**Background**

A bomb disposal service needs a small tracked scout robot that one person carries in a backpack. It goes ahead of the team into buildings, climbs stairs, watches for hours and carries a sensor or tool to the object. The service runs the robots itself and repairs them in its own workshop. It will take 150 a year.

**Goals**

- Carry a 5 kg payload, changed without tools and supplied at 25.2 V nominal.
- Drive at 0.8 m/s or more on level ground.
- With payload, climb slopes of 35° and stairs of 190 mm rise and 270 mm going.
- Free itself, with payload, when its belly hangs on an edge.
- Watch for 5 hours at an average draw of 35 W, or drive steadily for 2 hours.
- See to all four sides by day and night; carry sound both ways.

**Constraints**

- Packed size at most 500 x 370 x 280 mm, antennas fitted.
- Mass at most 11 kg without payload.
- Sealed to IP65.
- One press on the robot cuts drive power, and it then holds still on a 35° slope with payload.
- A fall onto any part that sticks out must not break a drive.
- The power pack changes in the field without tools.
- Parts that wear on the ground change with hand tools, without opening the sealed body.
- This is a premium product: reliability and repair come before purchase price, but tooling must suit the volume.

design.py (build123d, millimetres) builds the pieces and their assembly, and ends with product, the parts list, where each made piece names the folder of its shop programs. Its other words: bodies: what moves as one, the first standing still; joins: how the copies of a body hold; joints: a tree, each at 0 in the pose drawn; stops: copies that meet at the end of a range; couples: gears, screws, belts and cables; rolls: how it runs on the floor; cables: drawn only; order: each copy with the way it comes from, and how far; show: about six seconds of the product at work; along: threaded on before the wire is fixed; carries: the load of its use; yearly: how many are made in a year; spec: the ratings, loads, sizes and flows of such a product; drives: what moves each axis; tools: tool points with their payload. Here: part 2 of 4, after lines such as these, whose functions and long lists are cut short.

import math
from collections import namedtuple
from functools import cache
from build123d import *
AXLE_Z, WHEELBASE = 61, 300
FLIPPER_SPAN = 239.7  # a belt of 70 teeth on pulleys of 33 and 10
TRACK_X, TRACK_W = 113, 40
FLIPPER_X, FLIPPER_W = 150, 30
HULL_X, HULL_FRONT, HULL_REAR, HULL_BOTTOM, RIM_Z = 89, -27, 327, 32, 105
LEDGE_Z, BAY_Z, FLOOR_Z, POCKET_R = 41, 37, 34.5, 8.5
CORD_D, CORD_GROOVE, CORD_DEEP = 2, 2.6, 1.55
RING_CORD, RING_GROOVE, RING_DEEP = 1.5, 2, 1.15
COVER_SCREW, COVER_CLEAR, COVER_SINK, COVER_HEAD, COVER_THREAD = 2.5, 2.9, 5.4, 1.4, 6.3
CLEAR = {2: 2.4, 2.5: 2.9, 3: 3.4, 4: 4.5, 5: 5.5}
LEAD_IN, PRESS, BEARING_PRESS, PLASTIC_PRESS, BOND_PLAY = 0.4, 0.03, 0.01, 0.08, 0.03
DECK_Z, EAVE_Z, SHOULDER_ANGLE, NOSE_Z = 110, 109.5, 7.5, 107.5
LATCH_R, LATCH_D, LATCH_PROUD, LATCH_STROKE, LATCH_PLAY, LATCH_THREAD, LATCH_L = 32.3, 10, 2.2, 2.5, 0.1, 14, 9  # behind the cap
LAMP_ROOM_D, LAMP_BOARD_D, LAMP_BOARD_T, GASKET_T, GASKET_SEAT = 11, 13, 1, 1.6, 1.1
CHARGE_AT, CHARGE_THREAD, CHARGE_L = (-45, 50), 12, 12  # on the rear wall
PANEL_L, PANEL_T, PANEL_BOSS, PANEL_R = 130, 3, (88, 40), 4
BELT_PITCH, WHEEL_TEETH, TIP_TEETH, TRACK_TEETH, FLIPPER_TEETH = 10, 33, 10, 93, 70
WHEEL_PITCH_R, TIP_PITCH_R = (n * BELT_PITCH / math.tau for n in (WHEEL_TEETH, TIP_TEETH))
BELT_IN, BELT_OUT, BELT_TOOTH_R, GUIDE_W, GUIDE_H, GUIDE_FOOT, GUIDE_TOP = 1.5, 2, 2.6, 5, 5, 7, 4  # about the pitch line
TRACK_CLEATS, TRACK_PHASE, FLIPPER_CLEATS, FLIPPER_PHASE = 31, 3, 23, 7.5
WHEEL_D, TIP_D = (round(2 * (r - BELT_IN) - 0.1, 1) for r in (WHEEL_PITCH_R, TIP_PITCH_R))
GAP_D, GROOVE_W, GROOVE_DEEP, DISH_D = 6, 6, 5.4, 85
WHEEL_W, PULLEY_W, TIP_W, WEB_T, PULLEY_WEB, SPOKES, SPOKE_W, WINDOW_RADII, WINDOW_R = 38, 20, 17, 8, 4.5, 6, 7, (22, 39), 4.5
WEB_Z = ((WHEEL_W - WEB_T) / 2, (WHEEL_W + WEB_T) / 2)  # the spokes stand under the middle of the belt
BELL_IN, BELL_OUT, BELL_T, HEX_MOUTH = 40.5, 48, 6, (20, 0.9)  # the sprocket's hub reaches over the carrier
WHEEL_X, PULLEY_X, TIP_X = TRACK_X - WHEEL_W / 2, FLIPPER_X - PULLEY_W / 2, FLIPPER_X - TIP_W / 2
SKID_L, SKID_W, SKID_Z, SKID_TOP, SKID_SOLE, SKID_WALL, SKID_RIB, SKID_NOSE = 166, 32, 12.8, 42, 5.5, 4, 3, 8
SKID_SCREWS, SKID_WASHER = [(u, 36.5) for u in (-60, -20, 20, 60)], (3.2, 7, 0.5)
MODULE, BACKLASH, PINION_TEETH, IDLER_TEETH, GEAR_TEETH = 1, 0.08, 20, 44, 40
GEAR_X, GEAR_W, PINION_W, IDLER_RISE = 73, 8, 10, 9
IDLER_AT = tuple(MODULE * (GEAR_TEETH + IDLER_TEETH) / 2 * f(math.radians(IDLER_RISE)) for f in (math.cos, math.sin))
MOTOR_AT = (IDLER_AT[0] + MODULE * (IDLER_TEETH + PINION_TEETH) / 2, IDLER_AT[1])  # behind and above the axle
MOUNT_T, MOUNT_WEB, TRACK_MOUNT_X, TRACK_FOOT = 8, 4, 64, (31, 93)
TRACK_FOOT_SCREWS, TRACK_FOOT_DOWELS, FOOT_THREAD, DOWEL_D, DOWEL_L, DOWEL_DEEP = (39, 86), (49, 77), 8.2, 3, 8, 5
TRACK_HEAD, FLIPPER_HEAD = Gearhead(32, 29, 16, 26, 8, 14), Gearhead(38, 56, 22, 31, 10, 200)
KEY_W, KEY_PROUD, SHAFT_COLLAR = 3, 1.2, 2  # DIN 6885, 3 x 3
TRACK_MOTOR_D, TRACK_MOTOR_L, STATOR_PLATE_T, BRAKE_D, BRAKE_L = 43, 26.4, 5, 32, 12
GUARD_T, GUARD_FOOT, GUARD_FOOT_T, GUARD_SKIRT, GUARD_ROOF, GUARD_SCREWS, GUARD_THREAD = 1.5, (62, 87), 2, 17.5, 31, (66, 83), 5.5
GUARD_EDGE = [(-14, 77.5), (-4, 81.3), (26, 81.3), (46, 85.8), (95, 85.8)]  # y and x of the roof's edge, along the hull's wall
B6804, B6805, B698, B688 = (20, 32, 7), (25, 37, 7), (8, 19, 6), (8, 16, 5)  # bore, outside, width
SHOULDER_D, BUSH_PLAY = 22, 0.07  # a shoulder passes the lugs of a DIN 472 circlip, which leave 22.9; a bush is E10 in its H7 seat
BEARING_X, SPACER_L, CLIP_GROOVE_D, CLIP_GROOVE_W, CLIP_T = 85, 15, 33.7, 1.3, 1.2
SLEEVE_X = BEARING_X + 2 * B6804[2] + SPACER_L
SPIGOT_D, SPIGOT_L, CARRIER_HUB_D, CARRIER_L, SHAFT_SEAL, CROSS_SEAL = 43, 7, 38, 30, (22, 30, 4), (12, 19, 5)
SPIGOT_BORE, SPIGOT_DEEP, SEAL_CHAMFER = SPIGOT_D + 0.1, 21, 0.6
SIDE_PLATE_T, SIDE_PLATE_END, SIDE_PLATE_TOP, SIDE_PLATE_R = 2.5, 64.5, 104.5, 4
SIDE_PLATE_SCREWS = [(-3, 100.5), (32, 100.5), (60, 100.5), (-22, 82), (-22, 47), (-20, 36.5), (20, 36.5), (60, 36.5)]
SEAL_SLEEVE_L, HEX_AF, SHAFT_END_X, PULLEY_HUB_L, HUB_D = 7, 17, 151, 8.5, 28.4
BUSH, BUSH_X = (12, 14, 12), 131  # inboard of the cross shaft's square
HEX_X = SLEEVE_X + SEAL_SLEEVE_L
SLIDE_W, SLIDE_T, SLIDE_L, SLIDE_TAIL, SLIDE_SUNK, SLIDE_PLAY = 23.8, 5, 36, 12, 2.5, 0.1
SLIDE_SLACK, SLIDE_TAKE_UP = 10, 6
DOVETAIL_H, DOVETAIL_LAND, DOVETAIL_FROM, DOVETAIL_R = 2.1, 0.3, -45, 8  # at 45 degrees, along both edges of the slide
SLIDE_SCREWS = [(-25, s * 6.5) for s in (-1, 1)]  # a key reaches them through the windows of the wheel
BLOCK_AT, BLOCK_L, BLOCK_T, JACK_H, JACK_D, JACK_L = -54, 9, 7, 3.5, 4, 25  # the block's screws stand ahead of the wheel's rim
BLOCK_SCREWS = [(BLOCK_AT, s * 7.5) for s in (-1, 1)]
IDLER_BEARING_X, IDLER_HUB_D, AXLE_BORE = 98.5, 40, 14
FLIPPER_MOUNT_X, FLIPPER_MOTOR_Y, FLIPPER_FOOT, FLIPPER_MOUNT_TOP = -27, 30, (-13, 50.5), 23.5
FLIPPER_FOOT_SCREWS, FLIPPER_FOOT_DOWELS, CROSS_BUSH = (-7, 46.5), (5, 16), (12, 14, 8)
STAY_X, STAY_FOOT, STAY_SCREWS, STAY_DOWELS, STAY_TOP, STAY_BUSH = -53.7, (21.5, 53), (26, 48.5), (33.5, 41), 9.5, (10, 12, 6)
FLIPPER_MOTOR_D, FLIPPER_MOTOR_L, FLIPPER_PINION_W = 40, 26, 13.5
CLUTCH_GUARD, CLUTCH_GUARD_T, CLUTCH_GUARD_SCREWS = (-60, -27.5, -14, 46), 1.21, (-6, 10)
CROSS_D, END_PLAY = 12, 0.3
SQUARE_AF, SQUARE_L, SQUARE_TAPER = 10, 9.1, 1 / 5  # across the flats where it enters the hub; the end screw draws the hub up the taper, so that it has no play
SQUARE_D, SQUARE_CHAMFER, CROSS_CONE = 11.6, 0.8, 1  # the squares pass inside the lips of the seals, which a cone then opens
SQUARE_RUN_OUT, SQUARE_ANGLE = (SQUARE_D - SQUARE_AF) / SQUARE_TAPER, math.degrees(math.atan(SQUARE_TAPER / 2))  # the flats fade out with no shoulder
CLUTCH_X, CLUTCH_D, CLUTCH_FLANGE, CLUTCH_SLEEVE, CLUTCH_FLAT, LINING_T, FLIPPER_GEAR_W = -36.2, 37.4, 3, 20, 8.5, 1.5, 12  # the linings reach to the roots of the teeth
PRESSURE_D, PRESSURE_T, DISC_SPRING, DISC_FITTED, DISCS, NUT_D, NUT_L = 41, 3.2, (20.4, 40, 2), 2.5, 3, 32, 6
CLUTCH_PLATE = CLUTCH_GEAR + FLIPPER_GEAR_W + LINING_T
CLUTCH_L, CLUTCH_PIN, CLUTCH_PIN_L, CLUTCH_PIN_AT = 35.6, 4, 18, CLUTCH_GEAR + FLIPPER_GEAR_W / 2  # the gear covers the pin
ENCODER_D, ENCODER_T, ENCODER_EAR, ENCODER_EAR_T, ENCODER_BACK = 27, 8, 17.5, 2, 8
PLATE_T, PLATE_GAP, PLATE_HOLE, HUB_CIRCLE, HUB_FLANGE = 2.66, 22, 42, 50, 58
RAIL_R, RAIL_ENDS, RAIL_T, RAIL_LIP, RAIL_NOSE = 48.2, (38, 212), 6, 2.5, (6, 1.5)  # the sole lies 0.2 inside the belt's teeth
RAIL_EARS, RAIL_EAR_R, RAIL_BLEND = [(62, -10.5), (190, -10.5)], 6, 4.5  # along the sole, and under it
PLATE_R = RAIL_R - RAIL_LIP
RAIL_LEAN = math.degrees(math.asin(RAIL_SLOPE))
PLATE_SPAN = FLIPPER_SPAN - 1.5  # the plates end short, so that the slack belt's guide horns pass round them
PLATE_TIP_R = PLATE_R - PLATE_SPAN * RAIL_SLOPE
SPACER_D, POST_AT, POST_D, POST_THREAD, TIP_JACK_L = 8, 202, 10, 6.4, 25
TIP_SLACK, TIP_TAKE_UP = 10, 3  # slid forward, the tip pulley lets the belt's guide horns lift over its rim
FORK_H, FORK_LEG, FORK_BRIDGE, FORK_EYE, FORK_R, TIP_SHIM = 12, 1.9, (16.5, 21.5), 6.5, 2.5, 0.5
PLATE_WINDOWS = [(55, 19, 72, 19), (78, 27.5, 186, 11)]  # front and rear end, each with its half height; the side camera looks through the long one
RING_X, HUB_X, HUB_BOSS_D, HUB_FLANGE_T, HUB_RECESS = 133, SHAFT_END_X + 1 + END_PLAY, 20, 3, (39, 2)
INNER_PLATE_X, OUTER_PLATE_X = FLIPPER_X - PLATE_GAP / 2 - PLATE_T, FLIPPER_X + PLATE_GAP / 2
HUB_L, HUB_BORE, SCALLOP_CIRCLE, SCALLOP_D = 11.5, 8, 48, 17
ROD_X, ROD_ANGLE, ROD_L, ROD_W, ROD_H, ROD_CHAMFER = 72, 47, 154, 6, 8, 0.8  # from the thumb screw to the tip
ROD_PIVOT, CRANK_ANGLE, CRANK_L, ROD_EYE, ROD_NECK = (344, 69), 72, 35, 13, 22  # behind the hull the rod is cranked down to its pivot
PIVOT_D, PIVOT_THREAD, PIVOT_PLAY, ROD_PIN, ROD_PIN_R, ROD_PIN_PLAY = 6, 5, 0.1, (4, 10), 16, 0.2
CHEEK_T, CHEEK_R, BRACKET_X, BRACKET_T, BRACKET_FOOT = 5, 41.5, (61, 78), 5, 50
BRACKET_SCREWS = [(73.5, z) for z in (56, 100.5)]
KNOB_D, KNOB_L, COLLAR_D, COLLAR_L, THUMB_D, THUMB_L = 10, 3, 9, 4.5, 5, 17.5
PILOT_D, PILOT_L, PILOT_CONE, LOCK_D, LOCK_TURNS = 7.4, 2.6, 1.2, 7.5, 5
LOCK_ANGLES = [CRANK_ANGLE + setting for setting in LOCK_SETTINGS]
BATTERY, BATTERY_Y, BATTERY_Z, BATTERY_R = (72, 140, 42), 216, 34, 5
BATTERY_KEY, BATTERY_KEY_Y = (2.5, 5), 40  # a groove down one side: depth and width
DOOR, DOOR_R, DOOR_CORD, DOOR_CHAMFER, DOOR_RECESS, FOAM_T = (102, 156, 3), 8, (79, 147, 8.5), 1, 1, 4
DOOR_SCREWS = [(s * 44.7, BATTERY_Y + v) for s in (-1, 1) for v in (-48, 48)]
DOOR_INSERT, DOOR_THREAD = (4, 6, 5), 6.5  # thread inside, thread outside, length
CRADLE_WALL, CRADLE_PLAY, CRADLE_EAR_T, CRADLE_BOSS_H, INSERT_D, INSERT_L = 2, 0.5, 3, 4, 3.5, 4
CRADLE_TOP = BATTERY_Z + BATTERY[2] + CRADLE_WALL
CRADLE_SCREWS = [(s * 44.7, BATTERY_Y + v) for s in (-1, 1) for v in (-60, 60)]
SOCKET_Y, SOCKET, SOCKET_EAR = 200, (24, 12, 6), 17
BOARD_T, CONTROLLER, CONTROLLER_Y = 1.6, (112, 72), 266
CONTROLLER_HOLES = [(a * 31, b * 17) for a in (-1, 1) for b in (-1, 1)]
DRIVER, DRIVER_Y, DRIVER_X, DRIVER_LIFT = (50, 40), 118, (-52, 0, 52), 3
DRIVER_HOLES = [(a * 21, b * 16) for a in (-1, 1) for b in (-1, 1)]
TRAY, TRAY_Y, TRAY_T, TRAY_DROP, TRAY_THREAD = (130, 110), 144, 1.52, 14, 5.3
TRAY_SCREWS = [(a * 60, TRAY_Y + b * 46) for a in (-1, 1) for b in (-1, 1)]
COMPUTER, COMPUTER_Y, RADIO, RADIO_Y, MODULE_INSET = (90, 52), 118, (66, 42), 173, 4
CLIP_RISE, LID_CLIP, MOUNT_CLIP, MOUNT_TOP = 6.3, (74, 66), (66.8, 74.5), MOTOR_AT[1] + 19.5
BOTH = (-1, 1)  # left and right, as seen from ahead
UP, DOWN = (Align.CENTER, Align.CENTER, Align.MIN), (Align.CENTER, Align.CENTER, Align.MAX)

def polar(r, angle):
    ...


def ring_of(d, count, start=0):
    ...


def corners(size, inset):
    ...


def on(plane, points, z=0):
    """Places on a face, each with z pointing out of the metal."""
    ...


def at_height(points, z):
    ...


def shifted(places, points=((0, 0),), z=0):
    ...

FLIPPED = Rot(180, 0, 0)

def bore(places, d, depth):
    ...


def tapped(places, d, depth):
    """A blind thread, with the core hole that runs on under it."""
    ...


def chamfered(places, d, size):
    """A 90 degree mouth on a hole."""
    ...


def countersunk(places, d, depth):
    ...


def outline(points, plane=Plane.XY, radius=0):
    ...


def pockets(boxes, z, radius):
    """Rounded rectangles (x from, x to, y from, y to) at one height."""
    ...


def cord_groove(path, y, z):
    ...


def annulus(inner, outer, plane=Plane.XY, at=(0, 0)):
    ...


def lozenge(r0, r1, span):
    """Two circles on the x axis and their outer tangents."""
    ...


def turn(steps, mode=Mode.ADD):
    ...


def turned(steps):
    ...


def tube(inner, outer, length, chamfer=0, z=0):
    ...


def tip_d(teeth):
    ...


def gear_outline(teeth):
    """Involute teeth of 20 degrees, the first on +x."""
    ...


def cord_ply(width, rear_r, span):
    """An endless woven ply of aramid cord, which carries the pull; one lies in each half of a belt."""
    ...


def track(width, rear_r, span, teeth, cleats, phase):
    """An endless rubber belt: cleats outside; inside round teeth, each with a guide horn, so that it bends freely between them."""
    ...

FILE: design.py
def make_main_track():
    return track(TRACK_W, WHEEL_PITCH_R, WHEELBASE, TRACK_TEETH, TRACK_CLEATS, TRACK_PHASE)


def make_flipper_track():
    return track(FLIPPER_W, TIP_PITCH_R, FLIPPER_SPAN, FLIPPER_TEETH, FLIPPER_CLEATS, FLIPPER_PHASE)


def make_main_cord():
    return cord_ply(TRACK_W, WHEEL_PITCH_R, WHEELBASE)


def make_flipper_cord():
    return cord_ply(FLIPPER_W, TIP_PITCH_R, FLIPPER_SPAN)


def rim(d, width):
    """The outside of a wheel, with the groove for the belt's guide horns."""
    a, b = (width - GROOVE_W) / 2, (width + GROOVE_W) / 2
    return [(d, 0), (d, a), (d - 2 * GROOVE_DEEP, a), (d - 2 * GROOVE_DEEP, b), (d, b), (d, width)]


def wheel_teeth(d, count, width):
    bore(at_height(ring_of(d, count, 180), width), GAP_D, width)


def wheel_windows(width, inner=WINDOW_RADII[0]):
    with BuildSketch() as windows:
        Circle(WINDOW_RADII[1])
        Circle(inner, mode=Mode.SUBTRACT)
        with PolarLocations(WHEEL_D / 4, SPOKES):
            Rectangle(WHEEL_D / 2, SPOKE_W, mode=Mode.SUBTRACT)
        fillet(windows.vertices(), WINDOW_R)
    extrude(windows.sketch, width, mode=Mode.SUBTRACT)


def hexagon(across, z=0):
    return outline(ring_of(across / math.cos(math.radians(30)), 6), Plane.XY.offset(z))


SPROCKET_HUB, SPROCKET_END = HEX_X - WHEEL_X, PULLEY_X - WHEEL_X
SPROCKET_SEAT = SPROCKET_END - B6805[2]
SPROCKET = [(HEX_AF, SPROCKET_HUB + HEX_MOUTH[1]), (HEX_MOUTH[0], SPROCKET_HUB), (BELL_IN, SPROCKET_HUB), (BELL_IN, WEB_Z[0]), (DISH_D, WEB_Z[0]), (DISH_D, 0),
            *rim(WHEEL_D, WHEEL_W), (HUB_D, WHEEL_W), (HUB_D, SPROCKET_SEAT),
            (B6805[0] + PLASTIC_PRESS, SPROCKET_SEAT), (B6805[0] + PLASTIC_PRESS, SPROCKET_END, LEAD_IN), (HEX_AF, SPROCKET_END)]


def make_sprocket():
    with BuildPart() as wheel:
        turn(SPROCKET)
        for hub, floor in ((HUB_D, SPROCKET_HUB + BELL_T), (BELL_OUT, WEB_Z[1])):
            extrude(annulus(hub, DISH_D, Plane.XY.offset(floor)), WHEEL_W - floor, mode=Mode.SUBTRACT)
        wheel_windows(WHEEL_W, BELL_OUT / 2 + 2)
        wheel_teeth(WHEEL_D, WHEEL_TEETH, WHEEL_W)
        extrude(hexagon(HEX_AF + 0.05), SPROCKET_END, mode=Mode.SUBTRACT)
    return wheel.part


IDLER_SEAT = IDLER_BEARING_X - WHEEL_X
IDLER_LIP = IDLER_SEAT + 2 * B6804[2] + SPACER_L
IDLER_BORE = B6804[1] - PLASTIC_PRESS
IDLER_WHEEL = [(IDLER_BORE, 1.5, LEAD_IN), (DISH_D, 1.5), (DISH_D, 0), *rim(WHEEL_D, WHEEL_W), (B6804[1] - 2.4, WHEEL_W), (B6804[1] - 2.4, IDLER_LIP), (IDLER_BORE, IDLER_LIP),
               (IDLER_BORE, IDLER_SEAT), (CLIP_GROOVE_D, IDLER_SEAT), (CLIP_GROOVE_D, IDLER_SEAT - CLIP_GROOVE_W), (IDLER_BORE, IDLER_SEAT - CLIP_GROOVE_W)]


def make_idler_wheel():
    with BuildPart() as wheel:
        turn(IDLER_WHEEL)
        for z in (0, WEB_Z[1]):
            extrude(annulus(IDLER_HUB_D, DISH_D, Plane.XY.offset(z)), WEB_Z[0], mode=Mode.SUBTRACT)
        wheel_windows(WHEEL_W)
        wheel_teeth(WHEEL_D, WHEEL_TEETH, WHEEL_W)
    return wheel.part


FLIPPER_PULLEY = [(HEX_AF, HEX_MOUTH[1]), (HEX_MOUTH[0], 0), *rim(WHEEL_D, PULLEY_W), (DISH_D, PULLEY_W), (DISH_D, PULLEY_HUB_L), (HEX_AF, PULLEY_HUB_L)]


def make_flipper_pulley():
    with BuildPart() as wheel:
        turn(FLIPPER_PULLEY)
        extrude(annulus(HUB_D, DISH_D), PULLEY_HUB_L - PULLEY_WEB, mode=Mode.SUBTRACT)
        wheel_windows(PULLEY_W)
        wheel_teeth(WHEEL_D, WHEEL_TEETH, PULLEY_W)
        extrude(hexagon(HEX_AF + 0.05), PULLEY_W, mode=Mode.SUBTRACT)
    return wheel.part


TIP_SEAT = B688[1] - PLASTIC_PRESS
TIP_PULLEY = [(TIP_SEAT, 0, LEAD_IN), *rim(TIP_D, TIP_W), (TIP_SEAT, TIP_W, LEAD_IN), (TIP_SEAT, TIP_W - B688[2]),
              (B688[1] - 2, TIP_W - B688[2]), (B688[1] - 2, B688[2]), (TIP_SEAT, B688[2])]


def make_tip_pulley():
    with BuildPart() as wheel:
        turn(TIP_PULLEY)
        wheel_teeth(TIP_D, TIP_TEETH, TIP_W)
    return wheel.part


SKID_X, SKID_GROOVE = HULL_X + PANEL_T, (GROOVE_W + 0.5, GUIDE_H - BELT_TOOTH_R + 0.3)


def make_skid():
    high, bay = SKID_TOP - SKID_Z, SKID_SCREWS[1][0] - SKID_SCREWS[0][0]
    with BuildPart() as skid:
        with BuildSketch() as side:
            Rectangle(SKID_L, high, align=(Align.CENTER, Align.MIN))
            fillet(side.vertices().group_by(Axis.Y)[0], SKID_NOSE)
        extrude(amount=SKID_W)
        bays = [(u - (bay - SKID_RIB) / 2, u + (bay - SKID_RIB) / 2, SKID_SOLE, high + 10) for u, _ in SKID_SCREWS]
        extrude(pockets(bays, SKID_WALL, 7), SKID_W, mode=Mode.SUBTRACT)
        with Locations((0, 0, TRACK_X - SKID_X)):
            Box(SKID_L, 2 * SKID_GROOVE[1], SKID_GROOVE[0], mode=Mode.SUBTRACT)
        bore(at_height([(u, v - SKID_Z) for u, v in SKID_SCREWS], SKID_WALL), CLEAR[3], SKID_WALL)
    return skid.part


SLIDE_X = HULL_X - SLIDE_SUNK
AXLE_SEAT = IDLER_BEARING_X - SLIDE_X
AXLE_CLIP = AXLE_SEAT + 2 * B6804[2] + SPACER_L
AXLE_L, AXLE_GROOVE_D = AXLE_CLIP + 3.5, 19
SLIDE_EDGE = [(SLIDE_W / 2 + DOVETAIL_H - DOVETAIL_LAND, 0), (SLIDE_W / 2 + DOVETAIL_H - DOVETAIL_LAND, DOVETAIL_LAND), (SLIDE_W / 2, DOVETAIL_H), (SLIDE_W / 2, SLIDE_T)]
IDLER_AXLE = [(AXLE_BORE, 0), (SHOULDER_D, 0), (SHOULDER_D, AXLE_SEAT), (B6804[0], AXLE_SEAT), (B6804[0], AXLE_CLIP), (AXLE_GROOVE_D, AXLE_CLIP),
              (AXLE_GROOVE_D, AXLE_CLIP + CLIP_GROOVE_W), (B6804[0], AXLE_CLIP + CLIP_GROOVE_W), (B6804[0], AXLE_L, LEAD_IN), (AXLE_BORE, AXLE_L)]


def make_idler_axle():
    with BuildPart() as stub:
        extrude(outline(SLIDE_EDGE + [(-v, w) for v, w in reversed(SLIDE_EDGE)], Plane.YZ.offset(-SLIDE_L)), SLIDE_L + SLIDE_TAIL)
        Cylinder(SLIDE_L, SLIDE_T, align=UP, mode=Mode.INTERSECT)  # a round nose, which leads into the dovetail
        with BuildSketch(), Locations(*[(u + (SLIDE_SLACK - SLIDE_TAKE_UP) / 2, v) for u, v in SLIDE_SCREWS]):
            SlotCenterToCenter(SLIDE_SLACK + SLIDE_TAKE_UP, CLEAR[4])
        extrude(amount=SLIDE_T, mode=Mode.SUBTRACT)
        turn(IDLER_AXLE)
        bore(at_height([(0, 0)], AXLE_L), AXLE_BORE, AXLE_L)
    return stub.part


def make_tension_block():
    with BuildPart() as block:
        with BuildSketch():
            RectangleRounded(BLOCK_L, SLIDE_W, 2)
        extrude(amount=BLOCK_T)
        countersunk(at_height([(0, v) for _, v in BLOCK_SCREWS], BLOCK_T), 3, BLOCK_T)
        bore([Pos(BLOCK_L / 2, 0, JACK_H) * Rot(0, 90, 0)], JACK_D, BLOCK_L)
    return block.part


CARRIER_SEAT = BEARING_X - HULL_X
CARRIER_LIP = SLEEVE_X - HULL_X
SPIGOT_GROOVE = -4.5


@cache
def make_right_carrier():
    with BuildPart() as carrier:
        extrude(pockets([(HULL_FRONT, SIDE_PLATE_END, HULL_BOTTOM - AXLE_Z, SIDE_PLATE_TOP - AXLE_Z)], 0, SIDE_PLATE_R), SIDE_PLATE_T)
        groove = SPIGOT_BORE - 2 * RING_DEEP
        turn([(0, -SPIGOT_L), (SPIGOT_D, -SPIGOT_L, LEAD_IN), (SPIGOT_D, SPIGOT_GROOVE), (groove, SPIGOT_GROOVE), (groove, SPIGOT_GROOVE + RING_GROOVE),
              (SPIGOT_D, SPIGOT_GROOVE + RING_GROOVE), (SPIGOT_D, 0), (CARRIER_HUB_D, 0), (CARRIER_HUB_D, CARRIER_L), (0, CARRIER_L)])
        turn([(0, -SPIGOT_L), (B6804[1] + 2 * LEAD_IN, -SPIGOT_L), (B6804[1], LEAD_IN - SPIGOT_L), (B6804[1], CARRIER_SEAT - CLIP_GROOVE_W), (CLIP_GROOVE_D, CARRIER_SEAT - CLIP_GROOVE_W),
              (CLIP_GROOVE_D, CARRIER_SEAT), (B6804[1], CARRIER_SEAT), (B6804[1], CARRIER_LIP), (SHAFT_SEAL[1], CARRIER_LIP),
              (SHAFT_SEAL[1], CARRIER_L - LEAD_IN), (SHAFT_SEAL[1] + 2 * LEAD_IN, CARRIER_L), (0, CARRIER_L)], Mode.SUBTRACT)
        bore(at_height([(y, z - AXLE_Z) for y, z in SIDE_PLATE_SCREWS], SIDE_PLATE_T), COVER_CLEAR, SIDE_PLATE_T)
    return carrier.part


def mirror_of(piece):
    with BuildPart() as other:
        add(piece)
        mirror(about=Plane.XZ, mode=Mode.REPLACE)
    return other.part


def make_left_carrier():
    return mirror_of(make_right_carrier())


SHAFT_L, SHAFT_HEX, SHAFT_CLIP = SHAFT_END_X - GEAR_X, HEX_X - GEAR_X - 0.5, PULLEY_X + PULLEY_HUB_L + 0.2 - GEAR_X
SHAFT_GROOVE_D, SHAFT_GROOVE_W, SHAFT_CLIP_T = 16.2, 1.1, 1  # DIN 471, 17
JOURNAL_D, SHAFT_BORE = B6804[0] + BEARING_PRESS, 13.5
DRIVE_SHAFT = [(CROSS_SEAL[1], 0, LEAD_IN), (tip_d(GEAR_TEETH), 0), (tip_d(GEAR_TEETH), GEAR_W), (SHOULDER_D, GEAR_W, 0.8), (SHOULDER_D, BEARING_X - GEAR_X), (JOURNAL_D, BEARING_X - GEAR_X),
               (JOURNAL_D, SHAFT_HEX - 0.7), (19.2, SHAFT_HEX), (19.2, SHAFT_CLIP), (SHAFT_GROOVE_D, SHAFT_CLIP),
               (SHAFT_GROOVE_D, SHAFT_CLIP + SHAFT_GROOVE_W), (16.9, SHAFT_CLIP + SHAFT_GROOVE_W), (16.9, SHAFT_L, 0.3),
               (BUSH[1], SHAFT_L, LEAD_IN), (BUSH[1], BUSH_X - GEAR_X), (SHAFT_BORE, BUSH_X - GEAR_X), (SHAFT_BORE, CROSS_SEAL[2]), (CROSS_SEAL[1], CROSS_SEAL[2], SEAL_CHAMFER)]


def cut_teeth(teeth, width):
    with BuildSketch() as gaps:
        Circle(tip_d(teeth))
        add(gear_outline(teeth), mode=Mode.SUBTRACT)
    extrude(gaps.sketch, width, mode=Mode.SUBTRACT)


def make_drive_shaft():
    with BuildPart() as shaft:
        turn(DRIVE_SHAFT)
        cut_teeth(GEAR_TEETH, GEAR_W)
        with BuildSketch() as flats:
            Circle(B6804[0])
            add(hexagon(HEX_AF - 0.05), mode=Mode.SUBTRACT)
        extrude(flats.sketch.moved(Pos(0, 0, SHAFT_HEX)), SHAFT_L, mode=Mode.SUBTRACT)
    return shaft.part


BEARING_SPACER = tube(B6804[1] - 2.6, B6804[1] - 0.2, SPACER_L, 0.2)
INNER_BORE, INNER_D, INNER_RIB = B6804[0] + 0.2, 23.4, (28.8, 6, 9)  # the rib centres it in the outer spacer until the shaft comes
INNER_SPACER = [(INNER_BORE, 0, LEAD_IN), (INNER_D, 0), (INNER_D, INNER_RIB[1]), INNER_RIB[:2], INNER_RIB[::2], (INNER_D, INNER_RIB[2]), (INNER_D, SPACER_L), (INNER_BORE, SPACER_L, LEAD_IN)]
SEAL_SLEEVE = [(JOURNAL_D + 0.06, 0), (SHAFT_SEAL[0], 0, 0.3), (SHAFT_SEAL[0], SEAL_SLEEVE_L - 1.4), (HUB_D, SEAL_SLEEVE_L - 1.4), (HUB_D, SEAL_SLEEVE_L), (JOURNAL_D + 0.06, SEAL_SLEEVE_L)]


def make_bearing_spacer():
    return turned(BEARING_SPACER)


def make_inner_spacer():
    """Backs the inboard inner ring while the drive shaft is pressed in, so that no force goes through the balls."""
    return turned(INNER_SPACER)


def make_seal_sleeve():
    return turned(SEAL_SLEEVE)


def gear_blank(teeth, d, width):
    return [(d, 0, 0.3), (tip_d(teeth), 0), (tip_d(teeth), width), (d, width, 0.3)]


GEAR_SEAT = B698[1] - BEARING_PRESS
IDLER_GEAR = [(GEAR_SEAT, 0, 0.3), (tip_d(IDLER_TEETH), 0), (tip_d(IDLER_TEETH), GEAR_W), (B698[1] - 2.4, GEAR_W), (B698[1] - 2.4, B698[2]), (GEAR_SEAT, B698[2])]
IDLER_GEAR_HOLES, IDLER_GEAR_HOLE = ring_of(29.5, 8), 6
FLIPPER_GEAR = gear_blank(GEAR_TEETH, CLUTCH_SLEEVE + 0.06, FLIPPER_GEAR_W)
IDLER_PIN_L = MOUNT_T + 1 + B698[2]
IDLER_PIN = [(0, 0), (B698[0], 0, LEAD_IN), (B698[0], IDLER_PIN_L), (11, IDLER_PIN_L), (11, IDLER_PIN_L + 1.5, 0.3), (0, IDLER_PIN_L + 1.5)]


def key_top(head):
    return head.shaft / 2 + KEY_PROUD


def pinion_blank(head, width):
    return gear_blank(PINION_TEETH, head.shaft + BOND_PLAY, width)


def pinion(head, width):
    with BuildPart() as gear:
        turn(pinion_blank(head, width))
        cut_teeth(PINION_TEETH, width)
        Box(key_top(head) + 0.2, KEY_W, width, align=(Align.MIN, Align.CENTER, Align.MIN), mode=Mode.SUBTRACT)
    return gear.part


def make_pinion():
    return pinion(TRACK_HEAD, PINION_W)


def make_flipper_pinion():
    return pinion(FLIPPER_HEAD, FLIPPER_PINION_W)


def make_idler_gear():
    with BuildPart() as gear:
        turn(IDLER_GEAR)
        cut_teeth(IDLER_TEETH, GEAR_W)
        bore(at_height(IDLER_GEAR_HOLES, GEAR_W), IDLER_GEAR_HOLE, GEAR_W)
    return gear.part


def make_idler_pin():
    return turned(IDLER_PIN)


MOUNT_FOOT = BAY_Z - AXLE_Z


def head_screws(head, at=(0, 0)):
    return [(at[0] + u, at[1] + v) for u, v in ring_of(head.circle, 4, 45)]


def gearhead_seat(head, at):
    bore(at_height([at], MOUNT_T - MOUNT_WEB), head.d + 0.3, MOUNT_T - MOUNT_WEB)
    bore(at_height([at], MOUNT_T), head.pilot + 0.04, MOUNT_T)
    countersunk(at_height(head_screws(head, at), MOUNT_T), 3, MOUNT_WEB)


def on_top(ys, top, up):
    """Places on the upper edge of a mount."""
    return [Pos(y, up * top, MOUNT_T / 2) * Rot(-up * 90, 0, 0) for y in ys]


def mount_foot(screws, dowels, up=1):
    sole = lambda ys: [Pos(y, up * MOUNT_FOOT, MOUNT_T / 2) * Rot(up * 90, 0, 0) for y in ys]
    tapped(sole(screws), 4, FOOT_THREAD)
    bore(sole(dowels), DOWEL_D + 0.03, DOWEL_DEEP)


@cache
def make_right_motor_mount():
    (y0, y1), (iy, iz), my = TRACK_FOOT, IDLER_AT, MOTOR_AT[0]
    with BuildPart() as mount:
        with BuildSketch() as side:
            Polygon((y0, MOUNT_FOOT), (y1, MOUNT_FOOT), (y1, MOUNT_TOP), (my - 14, MOUNT_TOP), (iy - 2, iz + 9), (y0, iz + 9), align=None)
            fillet(side.vertices().filter_by(lambda v: v.Y > 0), 6)
        extrude(amount=MOUNT_T)
        with Locations((iy, iz, MOUNT_T)):
            Cylinder(5.5, 1, align=UP)
        bore(at_height([IDLER_AT], MOUNT_T + 1), B698[0] - PRESS, MOUNT_T + 1)
        gearhead_seat(TRACK_HEAD, MOTOR_AT)
        tapped(on_top(GUARD_SCREWS, MOUNT_TOP, 1), COVER_SCREW, GUARD_THREAD)
        mount_foot(TRACK_FOOT_SCREWS, TRACK_FOOT_DOWELS)
    return mount.part


def make_left_motor_mount():
    return mirror_of(make_right_motor_mount())


@cache
def make_right_gear_guard():
    """A hood that keeps the leads out of a track's gears, and the grease in."""
    inner, top = MOUNT_T - GUARD_T, GUARD_ROOF + GUARD_T
    edge = [(y, x - TRACK_MOUNT_X) for y, x in GUARD_EDGE]
    (front, _), (rear, outer) = edge[0], edge[-1]
    skirt = [(front, GUARD_SKIRT), (IDLER_AT[0] - 3, GUARD_SKIRT), (MOTOR_AT[0] - 15, MOUNT_TOP + 0.5), (rear, MOUNT_TOP + 0.5), (rear, top), (front, top)]
    with BuildPart() as guard:
        extrude(outline(skirt, Plane.XY.offset(inner)), GUARD_T)
        extrude(outline([(front, inner), *edge, (rear, inner)], Plane.XZ.offset(-top)), GUARD_T, dir=(0, -1, 0))
        with Locations((rear - GUARD_T, 0, inner)):
            Box(GUARD_T, top, outer - inner, align=(Align.MIN,) * 3)
        with Locations((GUARD_FOOT[0], MOUNT_TOP, -1)):
            Box(GUARD_FOOT[1] - GUARD_FOOT[0], GUARD_FOOT_T, MOUNT_T + 1, align=(Align.MIN,) * 3)
        bore(on_top(GUARD_SCREWS, MOUNT_TOP + GUARD_FOOT_T, 1), COVER_CLEAR, GUARD_FOOT_T)
    return guard.part


def make_left_gear_guard():
    return mirror_of(make_right_gear_guard())


# ================================================================ flipper drive
ENCODER_SCREWS = [(0, s * ENCODER_EAR) for s in BOTH]

def make_flipper_mount():
    (y0, y1) = FLIPPER_FOOT
    with BuildPart() as mount:
        with BuildSketch() as side:
            Polygon((y0, -MOUNT_FOOT), (y0, -FLIPPER_MOUNT_TOP), (y1, -FLIPPER_MOUNT_TOP), (y1, -MOUNT_FOOT), align=None)
            fillet(side.vertices().group_by(Axis.Y)[0], 4)
        extrude(amount=MOUNT_T)
        gearhead_seat(FLIPPER_HEAD, (FLIPPER_MOTOR_Y, 0))
        bore(at_height([(0, 0)], MOUNT_T), CROSS_BUSH[1], MOUNT_T)
        chamfered([Location(FLIPPED)], CROSS_BUSH[1], LEAD_IN)
        tapped(on_top(CLUTCH_GUARD_SCREWS, FLIPPER_MOUNT_TOP, -1), COVER_SCREW, GUARD_THREAD)
        bore(at_height(ENCODER_SCREWS, MOUNT_T), COVER_SCREW, MOUNT_T)
        mount_foot(FLIPPER_FOOT_SCREWS, FLIPPER_FOOT_DOWELS, -1)
    return mount.part


def make_pinion_stay():
    """Carries the end of the gearhead's shaft, so that the tooth force is not overhung."""
    (y0, y1), shaft = STAY_FOOT, [(FLIPPER_MOTOR_Y, 0)]
    with BuildPart() as stay:
        with BuildSketch() as side:
            Polygon((y0, -MOUNT_FOOT), (y0, -STAY_TOP), (FLIPPER_MOTOR_Y + STAY_TOP, -STAY_TOP), (y1, -MOUNT_FOOT / 2), (y1, -MOUNT_FOOT), align=None)
            fillet(side.vertices().group_by(Axis.Y)[0], 6)
        extrude(amount=MOUNT_T)
        bore(at_height(shaft, MOUNT_T), STAY_BUSH[1], MOUNT_T)
        chamfered([p * FLIPPED for p in at_height(shaft, 0)], STAY_BUSH[1], LEAD_IN)
        mount_foot(STAY_SCREWS, STAY_DOWELS, -1)
    return stay.part


CLUTCH_GUARD_HOLES = [(FLIPPER_MOUNT_X - MOUNT_T / 2, y) for y in CLUTCH_GUARD_SCREWS]


def make_clutch_guard():
    with BuildPart() as guard:
        extrude(pockets([CLUTCH_GUARD], 0, 4), CLUTCH_GUARD_T)
        bore(at_height(CLUTCH_GUARD_HOLES, CLUTCH_GUARD_T), COVER_CLEAR, CLUTCH_GUARD_T)
    return guard.part


CROSS_END, CROSS_THREAD, CROSS_PIN = HUB_X + SQUARE_L, 10, CLUTCH_X - CLUTCH_PIN_AT
SQUARE_FOOT = HUB_X - SQUARE_RUN_OUT
CROSS_HALF = [(CROSS_D, SQUARE_FOOT - CROSS_CONE), (SQUARE_D, SQUARE_FOOT), (SQUARE_D, CROSS_END, SQUARE_CHAMFER), (0, CROSS_END)]
CROSS_SHAFT = [(d, -z, *c) for d, z, *c in reversed(CROSS_HALF)] + CROSS_HALF


def square_af(x):
    return SQUARE_AF - (x - HUB_X) * SQUARE_TAPER


def make_cross_shaft():
    with BuildPart() as shaft:
        turn(CROSS_SHAFT)
        for s, end in zip(BOTH, (-Plane.XY, Plane.XY)):
            wedge = [(SQUARE_D / 2, s * SQUARE_FOOT), (CROSS_D, s * SQUARE_FOOT), (CROSS_D, s * CROSS_END), (square_af(CROSS_END) / 2, s * CROSS_END)]
            for k in range(4):
                extrude(outline(wedge, Plane.XZ.rotated((0, 0, 90 * k))), CROSS_D / 2, both=True, mode=Mode.SUBTRACT)
            tapped(on(end, [(0, 0)], CROSS_END), 5, CROSS_THREAD)
        bore([Pos(0, CROSS_D / 2, CROSS_PIN) * Rot(-90, 0, 0)], CLUTCH_PIN - PRESS, CROSS_D)
    return shaft.part


CLUTCH_HUB = [(CROSS_D + 0.03, 0, LEAD_IN), (CLUTCH_D, 0, 0.3), (CLUTCH_D, CLUTCH_FLANGE), (CLUTCH_SLEEVE, CLUTCH_FLANGE),
              (CLUTCH_SLEEVE, CLUTCH_L, 0.7), (CROSS_D + 0.03, CLUTCH_L, LEAD_IN)]


def make_clutch_hub():
    with BuildPart() as hub:
        turn(CLUTCH_HUB)
        with BuildSketch(Plane.XY.offset(CLUTCH_PLATE - 0.5)):
            Circle(CLUTCH_SLEEVE)
            Rectangle(2 * CLUTCH_FLAT, 2 * CLUTCH_SLEEVE, mode=Mode.SUBTRACT)
        extrude(amount=CLUTCH_L, mode=Mode.SUBTRACT)
        bore([Pos(0, -CLUTCH_SLEEVE / 2, CLUTCH_PIN_AT) * Rot(90, 0, 0)], CLUTCH_PIN - PRESS, CLUTCH_SLEEVE)
    return hub.part


def make_flipper_gear():
    with BuildPart() as gear:
        turn(FLIPPER_GEAR)
        cut_teeth(GEAR_TEETH, FLIPPER_GEAR_W)
    return gear.part


def make_pressure_plate():
    with BuildPart() as plate:
        with BuildSketch():
            Circle(PRESSURE_D / 2)
            with BuildSketch(mode=Mode.SUBTRACT):
                Circle(CLUTCH_SLEEVE / 2 + 0.15)
                Rectangle(2 * (CLUTCH_FLAT + 0.15), PRESSURE_D, mode=Mode.INTERSECT)
        extrude(amount=PRESSURE_T)
    return plate.part


# ================================================================ flipper arms
HUB_SCREWS = ring_of(HUB_CIRCLE, 6, 30)
RAIL_PLACES = [Rot(over, 0, 0) * Rot(0, 0, -RAIL_LEAN) * Pos(0, RAIL_R) for over in (0, 180)]
PLATE_SPACERS = [tuple(p.position)[:2] for p in shifted(RAIL_PLACES, RAIL_EARS)]


def make_flipper_plate():
    side = lozenge(PLATE_R, PLATE_TIP_R, PLATE_SPAN)
    windows = [outline([(x0, -h0), (x1, -h1), (x1, h1), (x0, h0)], radius=5) for x0, h0, x1, h1 in PLATE_WINDOWS]
    with BuildPart() as plate:
        with BuildSketch():
            add(side)
            add(windows, mode=Mode.SUBTRACT)
            Circle(PLATE_HOLE / 2 + 0.1, mode=Mode.SUBTRACT)
            with PolarLocations(0, SPOKES):
                SlotArc(Edge.make_circle(PLATE_R - 9.5, start_angle=-16, end_angle=16), 10, mode=Mode.SUBTRACT)
            with Locations(*HUB_SCREWS):
                Circle(CLEAR[3] / 2, mode=Mode.SUBTRACT)
            with Locations(*PLATE_SPACERS, (POST_AT, 0)):
                Circle(CLEAR[4] / 2, mode=Mode.SUBTRACT)
            with Locations((FLIPPER_SPAN + (TIP_TAKE_UP - TIP_SLACK) / 2, 0)):
                SlotCenterToCenter(TIP_SLACK + TIP_TAKE_UP, CLEAR[4], mode=Mode.SUBTRACT)
        extrude(amount=PLATE_T)
    return plate.part


RAIL_W = PLATE_GAP + 2 * PLATE_T


def make_flipper_rail():
    """The belt's teeth slide on its sole, at y = 0; its lips lie on the edges of both plates, and its ears on two spacers."""
    (x0, x1), (run, drop) = RAIL_ENDS, RAIL_NOSE
    with BuildPart() as rail:
        with BuildSketch() as side:
            Polygon((x0, -RAIL_T), (x1, -RAIL_T), (x1, -drop), (x1 - run, 0), (x0 + run, 0), (x0, -drop), align=None)
            with Locations(*RAIL_EARS):
                Circle(RAIL_EAR_R)
            fillet(side.vertices().filter_by(lambda v: abs(v.Y + RAIL_T) < 0.01 and x0 + 1 < v.X < x1 - 1), RAIL_BLEND)
        extrude(amount=RAIL_W / 2, both=True)
        for s in BOTH:
            with Locations((x0, -RAIL_LIP, s * RAIL_W / 2)):
                Box(x1 - x0, RAIL_R, 2 * PLATE_T + 0.2, align=(Align.MIN, Align.MAX, Align.CENTER), mode=Mode.SUBTRACT)
        with Locations((x0, 0)):
            Box(x1 - x0, 2 * SKID_GROOVE[1], SKID_GROOVE[0], align=(Align.MIN, Align.CENTER, Align.CENTER), mode=Mode.SUBTRACT)
        bore(at_height(RAIL_EARS, RAIL_W / 2), SPACER_D + 0.2, RAIL_W)
    return rail.part


FORK_IN = TIP_W + 2 * TIP_SHIM + 0.1
FORK_W = FORK_IN + 2 * FORK_LEG
FORK_AXLE = [Pos(0, FORK_W / 2, FORK_H / 2) * Rot(-90, 0, 0)]


def make_tip_fork():
    """Holds both ends of the tip axle; a jack screw pushes on its bridge, tensions the belt and takes a blow on the tip."""
    with BuildPart() as fork:
        with Locations((-FORK_BRIDGE[1], 0)):
            Box(FORK_BRIDGE[1] + FORK_EYE, FORK_W, FORK_H, align=(Align.MIN, Align.CENTER, Align.MIN))
        extrude(pockets([(-FORK_BRIDGE[0], 2 * FORK_EYE, -FORK_IN / 2, FORK_IN / 2)], 0, FORK_R), FORK_H, mode=Mode.SUBTRACT)
        bore(FORK_AXLE, SPACER_D + 0.1, FORK_W)
    return fork.part


JACK_POST = [(0, 0), (POST_D, 0, 0.3), (POST_D, PLATE_GAP, 0.3), (0, PLATE_GAP)]
POST_JACK = [Pos(POST_D / 2, 0, PLATE_GAP / 2) * Rot(0, 90, 0)]


def make_jack_post():
    with BuildPart() as post:
        turn(JACK_POST)
        tapped([Location(FLIPPED), Pos(0, 0, PLATE_GAP)], 4, POST_THREAD)
        bore(POST_JACK, 4, POST_D)
    return post.part


RING_FLANGE = INNER_PLATE_X + PLATE_T - RING_X
RING_L = RING_FLANGE + 3.5
RING_SEAT = B6805[1] - BEARING_PRESS
BEARING_RING = [(RING_SEAT, 0, LEAD_IN), (PLATE_HOLE, 0, LEAD_IN), (PLATE_HOLE, RING_FLANGE), (HUB_FLANGE, RING_FLANGE), (HUB_FLANGE, RING_L, 0.3),
                (B6805[1] - 2.4, RING_L), (B6805[1] - 2.4, B6805[2]), (RING_SEAT, B6805[2])]
HUB_SEAT = OUTER_PLATE_X - HUB_X
HUB_GRIP, HUB_SCALLOPS = HUB_L - HUB_RECESS[1], ring_of(SCALLOP_CIRCLE, len(HUB_SCREWS))
FLIPPER_HUB = [(HUB_BORE, 0), (HUB_BOSS_D, 0, 0.3), (HUB_BOSS_D, HUB_SEAT - HUB_FLANGE_T), (HUB_FLANGE, HUB_SEAT - HUB_FLANGE_T, 0.3), (HUB_FLANGE, HUB_SEAT), (PLATE_HOLE, HUB_SEAT),
               (PLATE_HOLE, HUB_L, LEAD_IN), (HUB_RECESS[0], HUB_L), (HUB_RECESS[0], HUB_GRIP), (HUB_BORE, HUB_GRIP)]
FLIPPER_SPACER = [(4, 0), (SPACER_D, 0, 0.3), (SPACER_D, PLATE_GAP, 0.3), (4, PLATE_GAP)]


def make_bearing_ring():
    with BuildPart() as ring:
        turn(BEARING_RING)
        bore(at_height(HUB_SCREWS, RING_L), 3, RING_L)
    return ring.part


def make_flipper_hub():
    with BuildPart() as hub:
        turn(FLIPPER_HUB)
        bore(at_height(HUB_SCREWS, HUB_SEAT), 3, HUB_FLANGE_T)
        bore(at_height(HUB_SCALLOPS, HUB_L), SCALLOP_D, HUB_L)
        with BuildSketch():
            Rectangle(SQUARE_AF, SQUARE_AF)
        extrude(amount=HUB_GRIP, taper=SQUARE_ANGLE, mode=Mode.SUBTRACT)
    return hub.part


def make_flipper_spacer():
    return turned(FLIPPER_SPACER)


# ================================================================ tail
ROD_HEEL, ROD_STOP = (polar(r - CRANK_L, CRANK_ANGLE - ROD_ANGLE) for r in (0, ROD_PIN_R))  # pivot and stop pin, from the thumb screw


def make_tail_rod():
    bend, r = CRANK_ANGLE - ROD_ANGLE, ROD_EYE / 2
    beside = lambda s, at=(0, 0): tuple(a + b for a, b in zip(at, polar(r, bend + s * 90)))
    with BuildPart() as rod:
        with BuildSketch(), Locations((ROD_NECK, 0)):
            Rectangle(ROD_L - ROD_NECK, ROD_H, align=(Align.MIN, Align.CENTER))
        extrude(amount=ROD_W)
        chamfer(rod.edges().filter_by(Axis.X), ROD_CHAMFER)
        with BuildSketch():  # a round tip, which slides over nosings
            SlotOverall(2 * ROD_L, ROD_H)
        extrude(amount=ROD_W, mode=Mode.INTERSECT)
        with BuildSketch() as crank:
            Polygon(beside(1, ROD_HEEL), beside(-1, ROD_HEEL), beside(-1), (ROD_NECK, -ROD_H / 2), (ROD_NECK, ROD_H / 2), polar(r / math.cos(math.radians(bend / 2)), 90 + bend / 2), align=None)
            fillet(crank.vertices().filter_by(lambda v: abs(v.X) < r), r)
            with Locations(ROD_HEEL):
                Circle(r)
        extrude(amount=ROD_W)
        for at, d in (((0, 0), THUMB_D), (ROD_HEEL, PIVOT_THREAD), (ROD_STOP, ROD_PIN[0] - PRESS)):
            bore(at_height([at], ROD_W), d, ROD_W)
    return rod.part


CHEEK_X = ROD_X - ROD_W / 2 - CHEEK_T


@cache
def make_right_tail_bracket():
    wall, foot, low = HULL_REAR - ROD_PIVOT[0], BRACKET_FOOT - ROD_PIVOT[1], LOCK_ANGLES[0] - 11
    swing = lambda r: Edge.make_circle(r, start_angle=LOCK_ANGLES[0], end_angle=LOCK_ANGLES[-1])
    with BuildPart() as bracket:
        with BuildSketch():
            with BuildLine():
                Polyline((0, CHEEK_R), (wall, CHEEK_R), (wall, foot), (wall + BRACKET_T, foot), polar(CHEEK_R, low))
                CenterArc((0, 0), CHEEK_R, low, 90 - low)
            make_face()
            Circle(PIVOT_D / 2 + 0.05, mode=Mode.SUBTRACT)
            # a keyhole slot: the thumb screw's shank runs in it, and its coned pilot locks in one of the holes
            SlotArc(swing(CRANK_L), THUMB_D + 0.2, mode=Mode.SUBTRACT)
            with Locations(*[polar(CRANK_L, angle) for angle in LOCK_ANGLES]):
                Circle(LOCK_D / 2, mode=Mode.SUBTRACT)
            # the ends of the stop pin's slot bring the pilot over the end holes
            SlotArc(swing(ROD_PIN_R), ROD_PIN[0] + ROD_PIN_PLAY, mode=Mode.SUBTRACT)
        extrude(amount=CHEEK_T)
        with Locations((wall, foot, BRACKET_X[0] - CHEEK_X)):
            Box(BRACKET_T, CHEEK_R - foot, BRACKET_X[1] - BRACKET_X[0], align=(Align.MIN,) * 3)
        countersunk([Pos(wall + BRACKET_T, z - ROD_PIVOT[1], x - CHEEK_X) * Rot(0, 90, 0) for x, z in BRACKET_SCREWS], 3, BRACKET_T)
    return bracket.part


def make_left_tail_bracket():
    return mirror_of(make_right_tail_bracket())


THUMB_SCREW = [(0, -THUMB_L), (THUMB_D, -THUMB_L, 0.6), (THUMB_D, -PILOT_L - PILOT_CONE), (PILOT_D, -PILOT_L), (PILOT_D, 0),
               (COLLAR_D, 0), (COLLAR_D, COLLAR_L), (KNOB_D, COLLAR_L), (KNOB_D, COLLAR_L + KNOB_L, 0.4), (0, COLLAR_L + KNOB_L)]


def make_thumb_screw():
    return turned(THUMB_SCREW)


# ================================================================ battery bay and electronics
def make_battery_door():
    with BuildPart() as door:
        with BuildSketch():
            RectangleRounded(*DOOR[:2], DOOR_R)
        extrude(amount=-DOOR[2])
        chamfer(door.edges().group_by(Axis.Z)[0], DOOR_CHAMFER)
        extrude(cord_groove(DOOR_CORD, 0, 0), -CORD_DEEP, mode=Mode.SUBTRACT)
        extrude(pockets([(-32, 32, -66, 66)], 0, 8), -DOOR_RECESS, mode=Mode.SUBTRACT)
        bore(at_height([(x, y - BATTERY_Y) for x, y in DOOR_SCREWS], 0), CLEAR[4], DOOR[2])
    return door.part


def make_battery_pad():
    with BuildPart() as pad:
        with BuildSketch():
            RectangleRounded(60, 128, 6)
        extrude(amount=FOAM_T)
    return pad.part


CRADLE_POSTS = [(u, CONTROLLER_Y + v) for u, v in CONTROLLER_HOLES] + [(s * SOCKET_EAR, SOCKET_Y) for s in BOTH]


def make_battery_cradle():
    """A closed bay, so that an open door bares neither boards nor gears."""
    w, l, high = BATTERY[0] + 2 * CRADLE_PLAY, BATTERY[1] + 2 * CRADLE_PLAY, CRADLE_TOP - LEDGE_Z
    ears = [(x, y - BATTERY_Y) for x, y in CRADLE_SCREWS]
    posts = [(x, y - BATTERY_Y) for x, y in CRADLE_POSTS]
    with BuildPart() as cradle:
        with BuildSketch():
            RectangleRounded(w + 2 * CRADLE_WALL, l + 2 * CRADLE_WALL, BATTERY_R + CRADLE_PLAY + CRADLE_WALL)
        extrude(amount=high)
        with BuildSketch(), Locations(*[(0, y) for x, y in ears if x > 0]):
            SlotCenterToCenter(2 * ears[-1][0], 9)
        extrude(amount=CRADLE_EAR_T)
        with BuildSketch():
            RectangleRounded(w, l, BATTERY_R + CRADLE_PLAY)
        extrude(amount=high - CRADLE_WALL, mode=Mode.SUBTRACT)
        # a rib that lets the pack in one way only
        with Locations((w / 2, BATTERY_KEY_Y)):
            Box(BATTERY_KEY[0], BATTERY_KEY[1] - 2 * CRADLE_PLAY, high, align=(Align.MAX, Align.CENTER, Align.MIN))
        with Locations(*at_height(posts, high)):
            Cylinder(INSERT_D, CRADLE_BOSS_H, align=UP)
        bore(at_height(posts, high + CRADLE_BOSS_H), INSERT_D, INSERT_L + 0.5)
        with Locations((0, SOCKET_Y - BATTERY_Y, high)):
            Box(SOCKET[0] + 0.6, SOCKET[1] + 0.6, CRADLE_WALL, align=DOWN, mode=Mode.SUBTRACT)
        bore(at_height(ears, CRADLE_EAR_T), CLEAR[3], CRADLE_EAR_T)
    return cradle.part


MODULE_SCREWS = [(u, y + v) for size, y in ((COMPUTER, COMPUTER_Y), (RADIO, RADIO_Y)) for u, v in corners(size, MODULE_INSET)]


def make_tray():
    with BuildPart() as tray:
        with BuildSketch():
            RectangleRounded(*TRAY, 5)
            for (w, l), y in ((COMPUTER, COMPUTER_Y), (RADIO, RADIO_Y)):
                with Locations((0, y - TRAY_Y)):
                    RectangleRounded(w - 18, l - 12, 5, mode=Mode.SUBTRACT)
            with Locations(*[(s * (TRAY[0] / 2), 0) for s in BOTH]):
                RectangleRounded(32, 76, 5, mode=Mode.SUBTRACT)
            for points, d in ((TRAY_SCREWS, CLEAR[3]), (MODULE_SCREWS, COVER_CLEAR)):
                with Locations(*[(x, y - TRAY_Y) for x, y in points]):
                    Circle(d / 2, mode=Mode.SUBTRACT)
        extrude(amount=TRAY_T)
    return tray.part


def board(size, holes, d):
    with BuildPart() as pcb:
        with BuildSketch():
            Rectangle(*size)
            with Locations(*holes):
                Circle(d / 2, mode=Mode.SUBTRACT)
        extrude(amount=BOARD_T)
    return pcb.part


def make_controller_board():
    return board(CONTROLLER, CONTROLLER_HOLES, 2.7)


def make_driver_board():
    return board(DRIVER, DRIVER_HOLES, 2.7)


def make_lamp_board():
    with BuildPart() as pcb:
        Cylinder(LAMP_BOARD_D / 2, LAMP_BOARD_T, align=UP)
    return pcb.part


# ================================================================ bought parts
def hex_socket(across, top, depth):
    extrude(hexagon(across, top), -depth, mode=Mode.SUBTRACT)


def shank(d, length, start=0):
    return [(0, -length), (d, -length, 0.12 * d), (d, -start)]


@cache
def button_screw(d, length):  # ISO 7380
    head, high, key = {2.5: (4.7, 1.4, 1.5), 3: (5.7, 1.65, 2), 4: (7.6, 2.2, 2.5), 5: (9.5, 2.75, 3)}[d]
    with BuildPart() as screw:
        turn(shank(d, length) + [(head, 0), (head, 0.15 * high), (0.91 * head, 0.4 * high), (0.52 * head, high), (0, high)])
        hex_socket(key, high, 0.65 * high)
    return screw.part


@cache
def flat_screw(d, length):  # ISO 10642
    with BuildPart() as screw:
        turn(shank(d, length, 0.62 * d) + [(2.24 * d, 0), (0, 0)])
        hex_socket({2: 1.3, 3: 2, 4: 2.5}[d], 0, 0.45 * d)
    return screw.part


def set_screw(d, length):  # ISO 4026
    with BuildPart() as screw:
        turn(shank(d, length) + [(0, 0)])
        hex_socket(d / 2, 0, d / 2)
    return screw.part


def make_pivot_screw():
    """A shoulder screw; z = 0 is the end of its shoulder."""
    neck = CHEEK_T + PIVOT_PLAY
    with BuildPart() as screw:
        turn(shank(PIVOT_THREAD, ROD_W - 0.5) + [(PIVOT_D, 0), (PIVOT_D, neck), (10, neck), (10, neck + 3, 0.4), (0, neck + 3)])
        hex_socket(3, neck + 3, 2.2)
    return screw.part


def make_door_screw():
    """With its ring folded flat round the head."""
    with BuildPart() as screw:
        turn(shank(DOOR_INSERT[0], DOOR[2] + DOOR_INSERT[2]) + [(11, 0), (11, 1.2), (7.5, 1.2), (7.5, 3, 0.4), (0, 3)])
        with Locations((0, 0, 2)):
            Torus(4.7, 1)
    return screw.part


def bush(size):
    """As fitted, with the oversize that it is sold with."""
    d, outer, length = size
    return turned(tube(d + BUSH_PLAY, outer + PRESS, length, 0.3))


def make_latch_body():
    """Closed at its foot, so that no water passes; z = 0 is the deck."""
    room, deck = LATCH_D + 1.6, DECK_Z - RIM_Z
    return turned([(0, -LATCH_L), (LATCH_THREAD + 3, -LATCH_L, 0.5), (LATCH_THREAD + 3, -deck), (LATCH_THREAD, -deck), (LATCH_THREAD, 0, 0.5),
                   (LATCH_D + 0.1, 0), (LATCH_D + 0.1, -1.2), (room, -1.2), (room, 1 - LATCH_L), (0, 1 - LATCH_L)])


def make_latch_pin():
    """The knob stands outside the tabs, where a fingertip presses it."""
    collar, foot = LATCH_D + 1.5, 1 - LATCH_L + LATCH_STROKE
    return turned([(0, foot), (collar, foot), (collar, -1.2), (LATCH_D, -1.2), (LATCH_D, LATCH_PROUD, 0.2), (4.6, LATCH_PROUD), (4.6, LATCH_PROUD + 2.2, 0.5), (0, LATCH_PROUD + 2.2)])


def make_charge_socket():
    """With its cap screwed on."""
    return turned([(0, -CHARGE_L), (CHARGE_THREAD, -CHARGE_L, 0.7), (CHARGE_THREAD, 0), (16, 0), (16, 2.5), (14.5, 2.5), (14.5, 10, 1), (0, 10)])


def make_insert():
    return turned(tube(COVER_SCREW, INSERT_D, INSERT_L, z=-INSERT_L))


def make_clutch_pin():  # ISO 8748, as it sits in its hole
    return turned([(2, 0), (CLUTCH_PIN, 0, LEAD_IN), (CLUTCH_PIN, CLUTCH_PIN_L, LEAD_IN), (2, CLUTCH_PIN_L)])


def make_cable_clip():
    """Open at the top, so that the lead snaps in and pulls out."""
    with BuildPart() as clip:
        Box(7, 8, 1.2, align=UP)
        with BuildSketch(Plane.XZ):
            Rectangle(4.6, CLIP_RISE + 2, align=(Align.CENTER, Align.MIN))
            with Locations((0, CLIP_RISE)):
                Circle(1.2, mode=Mode.SUBTRACT)
                Rectangle(1.4, 3, align=(Align.CENTER, Align.MIN), mode=Mode.SUBTRACT)
        extrude(amount=2, both=True)
    return clip.part


def dowel(d, length):  # ISO 2338
    return turned([(0, 0), (d, 0, 0.1 * d), (d, length, 0.1 * d), (0, length)])


def washer(inner, outer, thick):
    return turned(tube(inner, outer, thick))


def inner_ring(size):
    d, outer, wide = size
    return washer(d, round(d + 0.32 * (outer - d), 1), wide)


def outer_ring(size):
    """With its balls and its seals, which lie back from the faces."""
    d, outer, wide = size
    lip, land = round(d + 0.32 * (outer - d), 1) + 0.4, outer - 0.27 * (outer - d)
    return turned([(lip, 0.3), (land, 0.3), (land, 0), (outer, 0), (outer, wide), (land, wide), (land, wide - 0.3), (lip, wide - 0.3)])


def o_ring(d, cord):
    with BuildPart() as ring:
        Torus((d + cord) / 2, cord / 2)
    return ring.part


def cord_ring(path):
    with BuildPart() as ring:
        with BuildSketch(Plane.XZ), Locations((path[0] / 2, 0)):
            Circle(CORD_D / 2)
        sweep(path=pockets([(-path[0] / 2, path[0] / 2, -path[1] / 2, path[1] / 2)], 0, path[2]).wire())
    return ring.part


def circlip(inner, outer, eye_d, thick=CLIP_T, eye_r=1.7):
    """DIN 471 or 472, open between its two eyes."""
    with BuildPart() as clip:
        with BuildSketch():
            Circle(outer / 2)
            Circle(inner / 2, mode=Mode.SUBTRACT)
            eyes = [polar(eye_d / 2, s * 14) for s in BOTH]
            with Locations(*eyes):
                Circle(eye_r)
                Circle(0.8, mode=Mode.SUBTRACT)
            Polygon((0, 0), polar(outer, -6), polar(outer, 6), align=None, mode=Mode.SUBTRACT)
        extrude(amount=thick)
    return clip.part


def lip_seal(size):
    """Its rubber case is 0.2 over its seat."""
    d, outer, wide = size[0], size[1] + 0.2, size[2]
    return turned([(outer, 0, SEAL_CHAMFER), (outer, wide, SEAL_CHAMFER), (d + 1, wide), (d - 0.3, 1.4), (d + 0.6, 0.4), (d + 2, 0.4), (d + 2, wide - 1), (outer - 2, wide - 1), (outer - 2, 0)])


def gearhead(head):
    """The face is at z = 0, with the pilot above it."""
    way, length = head.shaft + SHAFT_COLLAR + 0.4, head.length
    with BuildPart() as case:
        turn([(way, 2), (head.pilot, 2, 0.3), (head.pilot, 0), (head.d, 0, 0.3), (head.d, -length), (5, -length),
              (5, 2 - length), (head.d - 5, 2 - length), (head.d - 5, -8), (way, -8)])
        bore(at_height(head_screws(head), 0), 3, 6)
    return case.part


def gearhead_output(head, seat, width, journal=0):
    """The keyed shaft on its planet carriers: the pinion stops on a collar, and a journal may run on beyond it."""
    collar, length, end = head.shaft + SHAFT_COLLAR, head.length, seat + width + journal
    with BuildPart() as output:
        turn([(0, end), (head.shaft, end, LEAD_IN), (head.shaft, seat), (collar, seat), (collar, -8.5), (head.d - 6, -8.5), (head.d - 6, 2.5 - length),
              (5, 2.5 - length), (5, 8 - length), (0, 8 - length)])
        with Locations((0, 0, seat + 0.75)):
            Box(key_top(head), KEY_W, width - 1.5, align=(Align.MIN, Align.CENTER, Align.MIN))
    return output.part


def make_track_stator():
    """Board with Hall sensors and encoder, windings, plug, and the cage round the rotor that carries the brake."""
    d, l = TRACK_MOTOR_D, TRACK_MOTOR_L
    with BuildPart() as stator:
        turn([(4.4, 0), (d, 0), (d, -l), (4.4, -l), (4.4, 1.2 - l), (d - 2, 1.2 - l), (d - 2, -STATOR_PLATE_T), (d - 9, -STATOR_PLATE_T), (d - 9, 4.5 - l), (4.4, 4.5 - l)])
        with Locations((d / 2 - 2, 0, 0)):
            Box(5, 14, STATOR_PLATE_T, align=(Align.MIN, Align.CENTER, Align.MAX))
    return stator.part


def brake_disc(l):
    return [(4, -l - 7), (24, -l - 7), (24, -l - 9), (0, -l - 9)]


def make_track_rotor():
    d, l = TRACK_MOTOR_D, TRACK_MOTOR_L
    return turned([(0, 7), (4, 7), (4, 3.5 - l), (d - 8, 3.5 - l), (d - 8, -STATOR_PLATE_T - 1), (d - 3, -STATOR_PLATE_T - 1), (d - 3, 1.8 - l), (4, 1.8 - l), *brake_disc(l)])


def make_flipper_stator():
    d, l = FLIPPER_MOTOR_D, FLIPPER_MOTOR_L
    with BuildPart() as stator:
        turn([(4.4, 0), (d, 0, 0.5), (d, -l, 0.5), (4.4, -l), (4.4, 3 - l), (21, 3 - l), (21, -3), (4.4, -3)])
        with Locations((0, 1 - d / 2, -l + 7)):
            Box(12, 10, 12, align=(Align.CENTER, Align.MAX, Align.CENTER))
    return stator.part
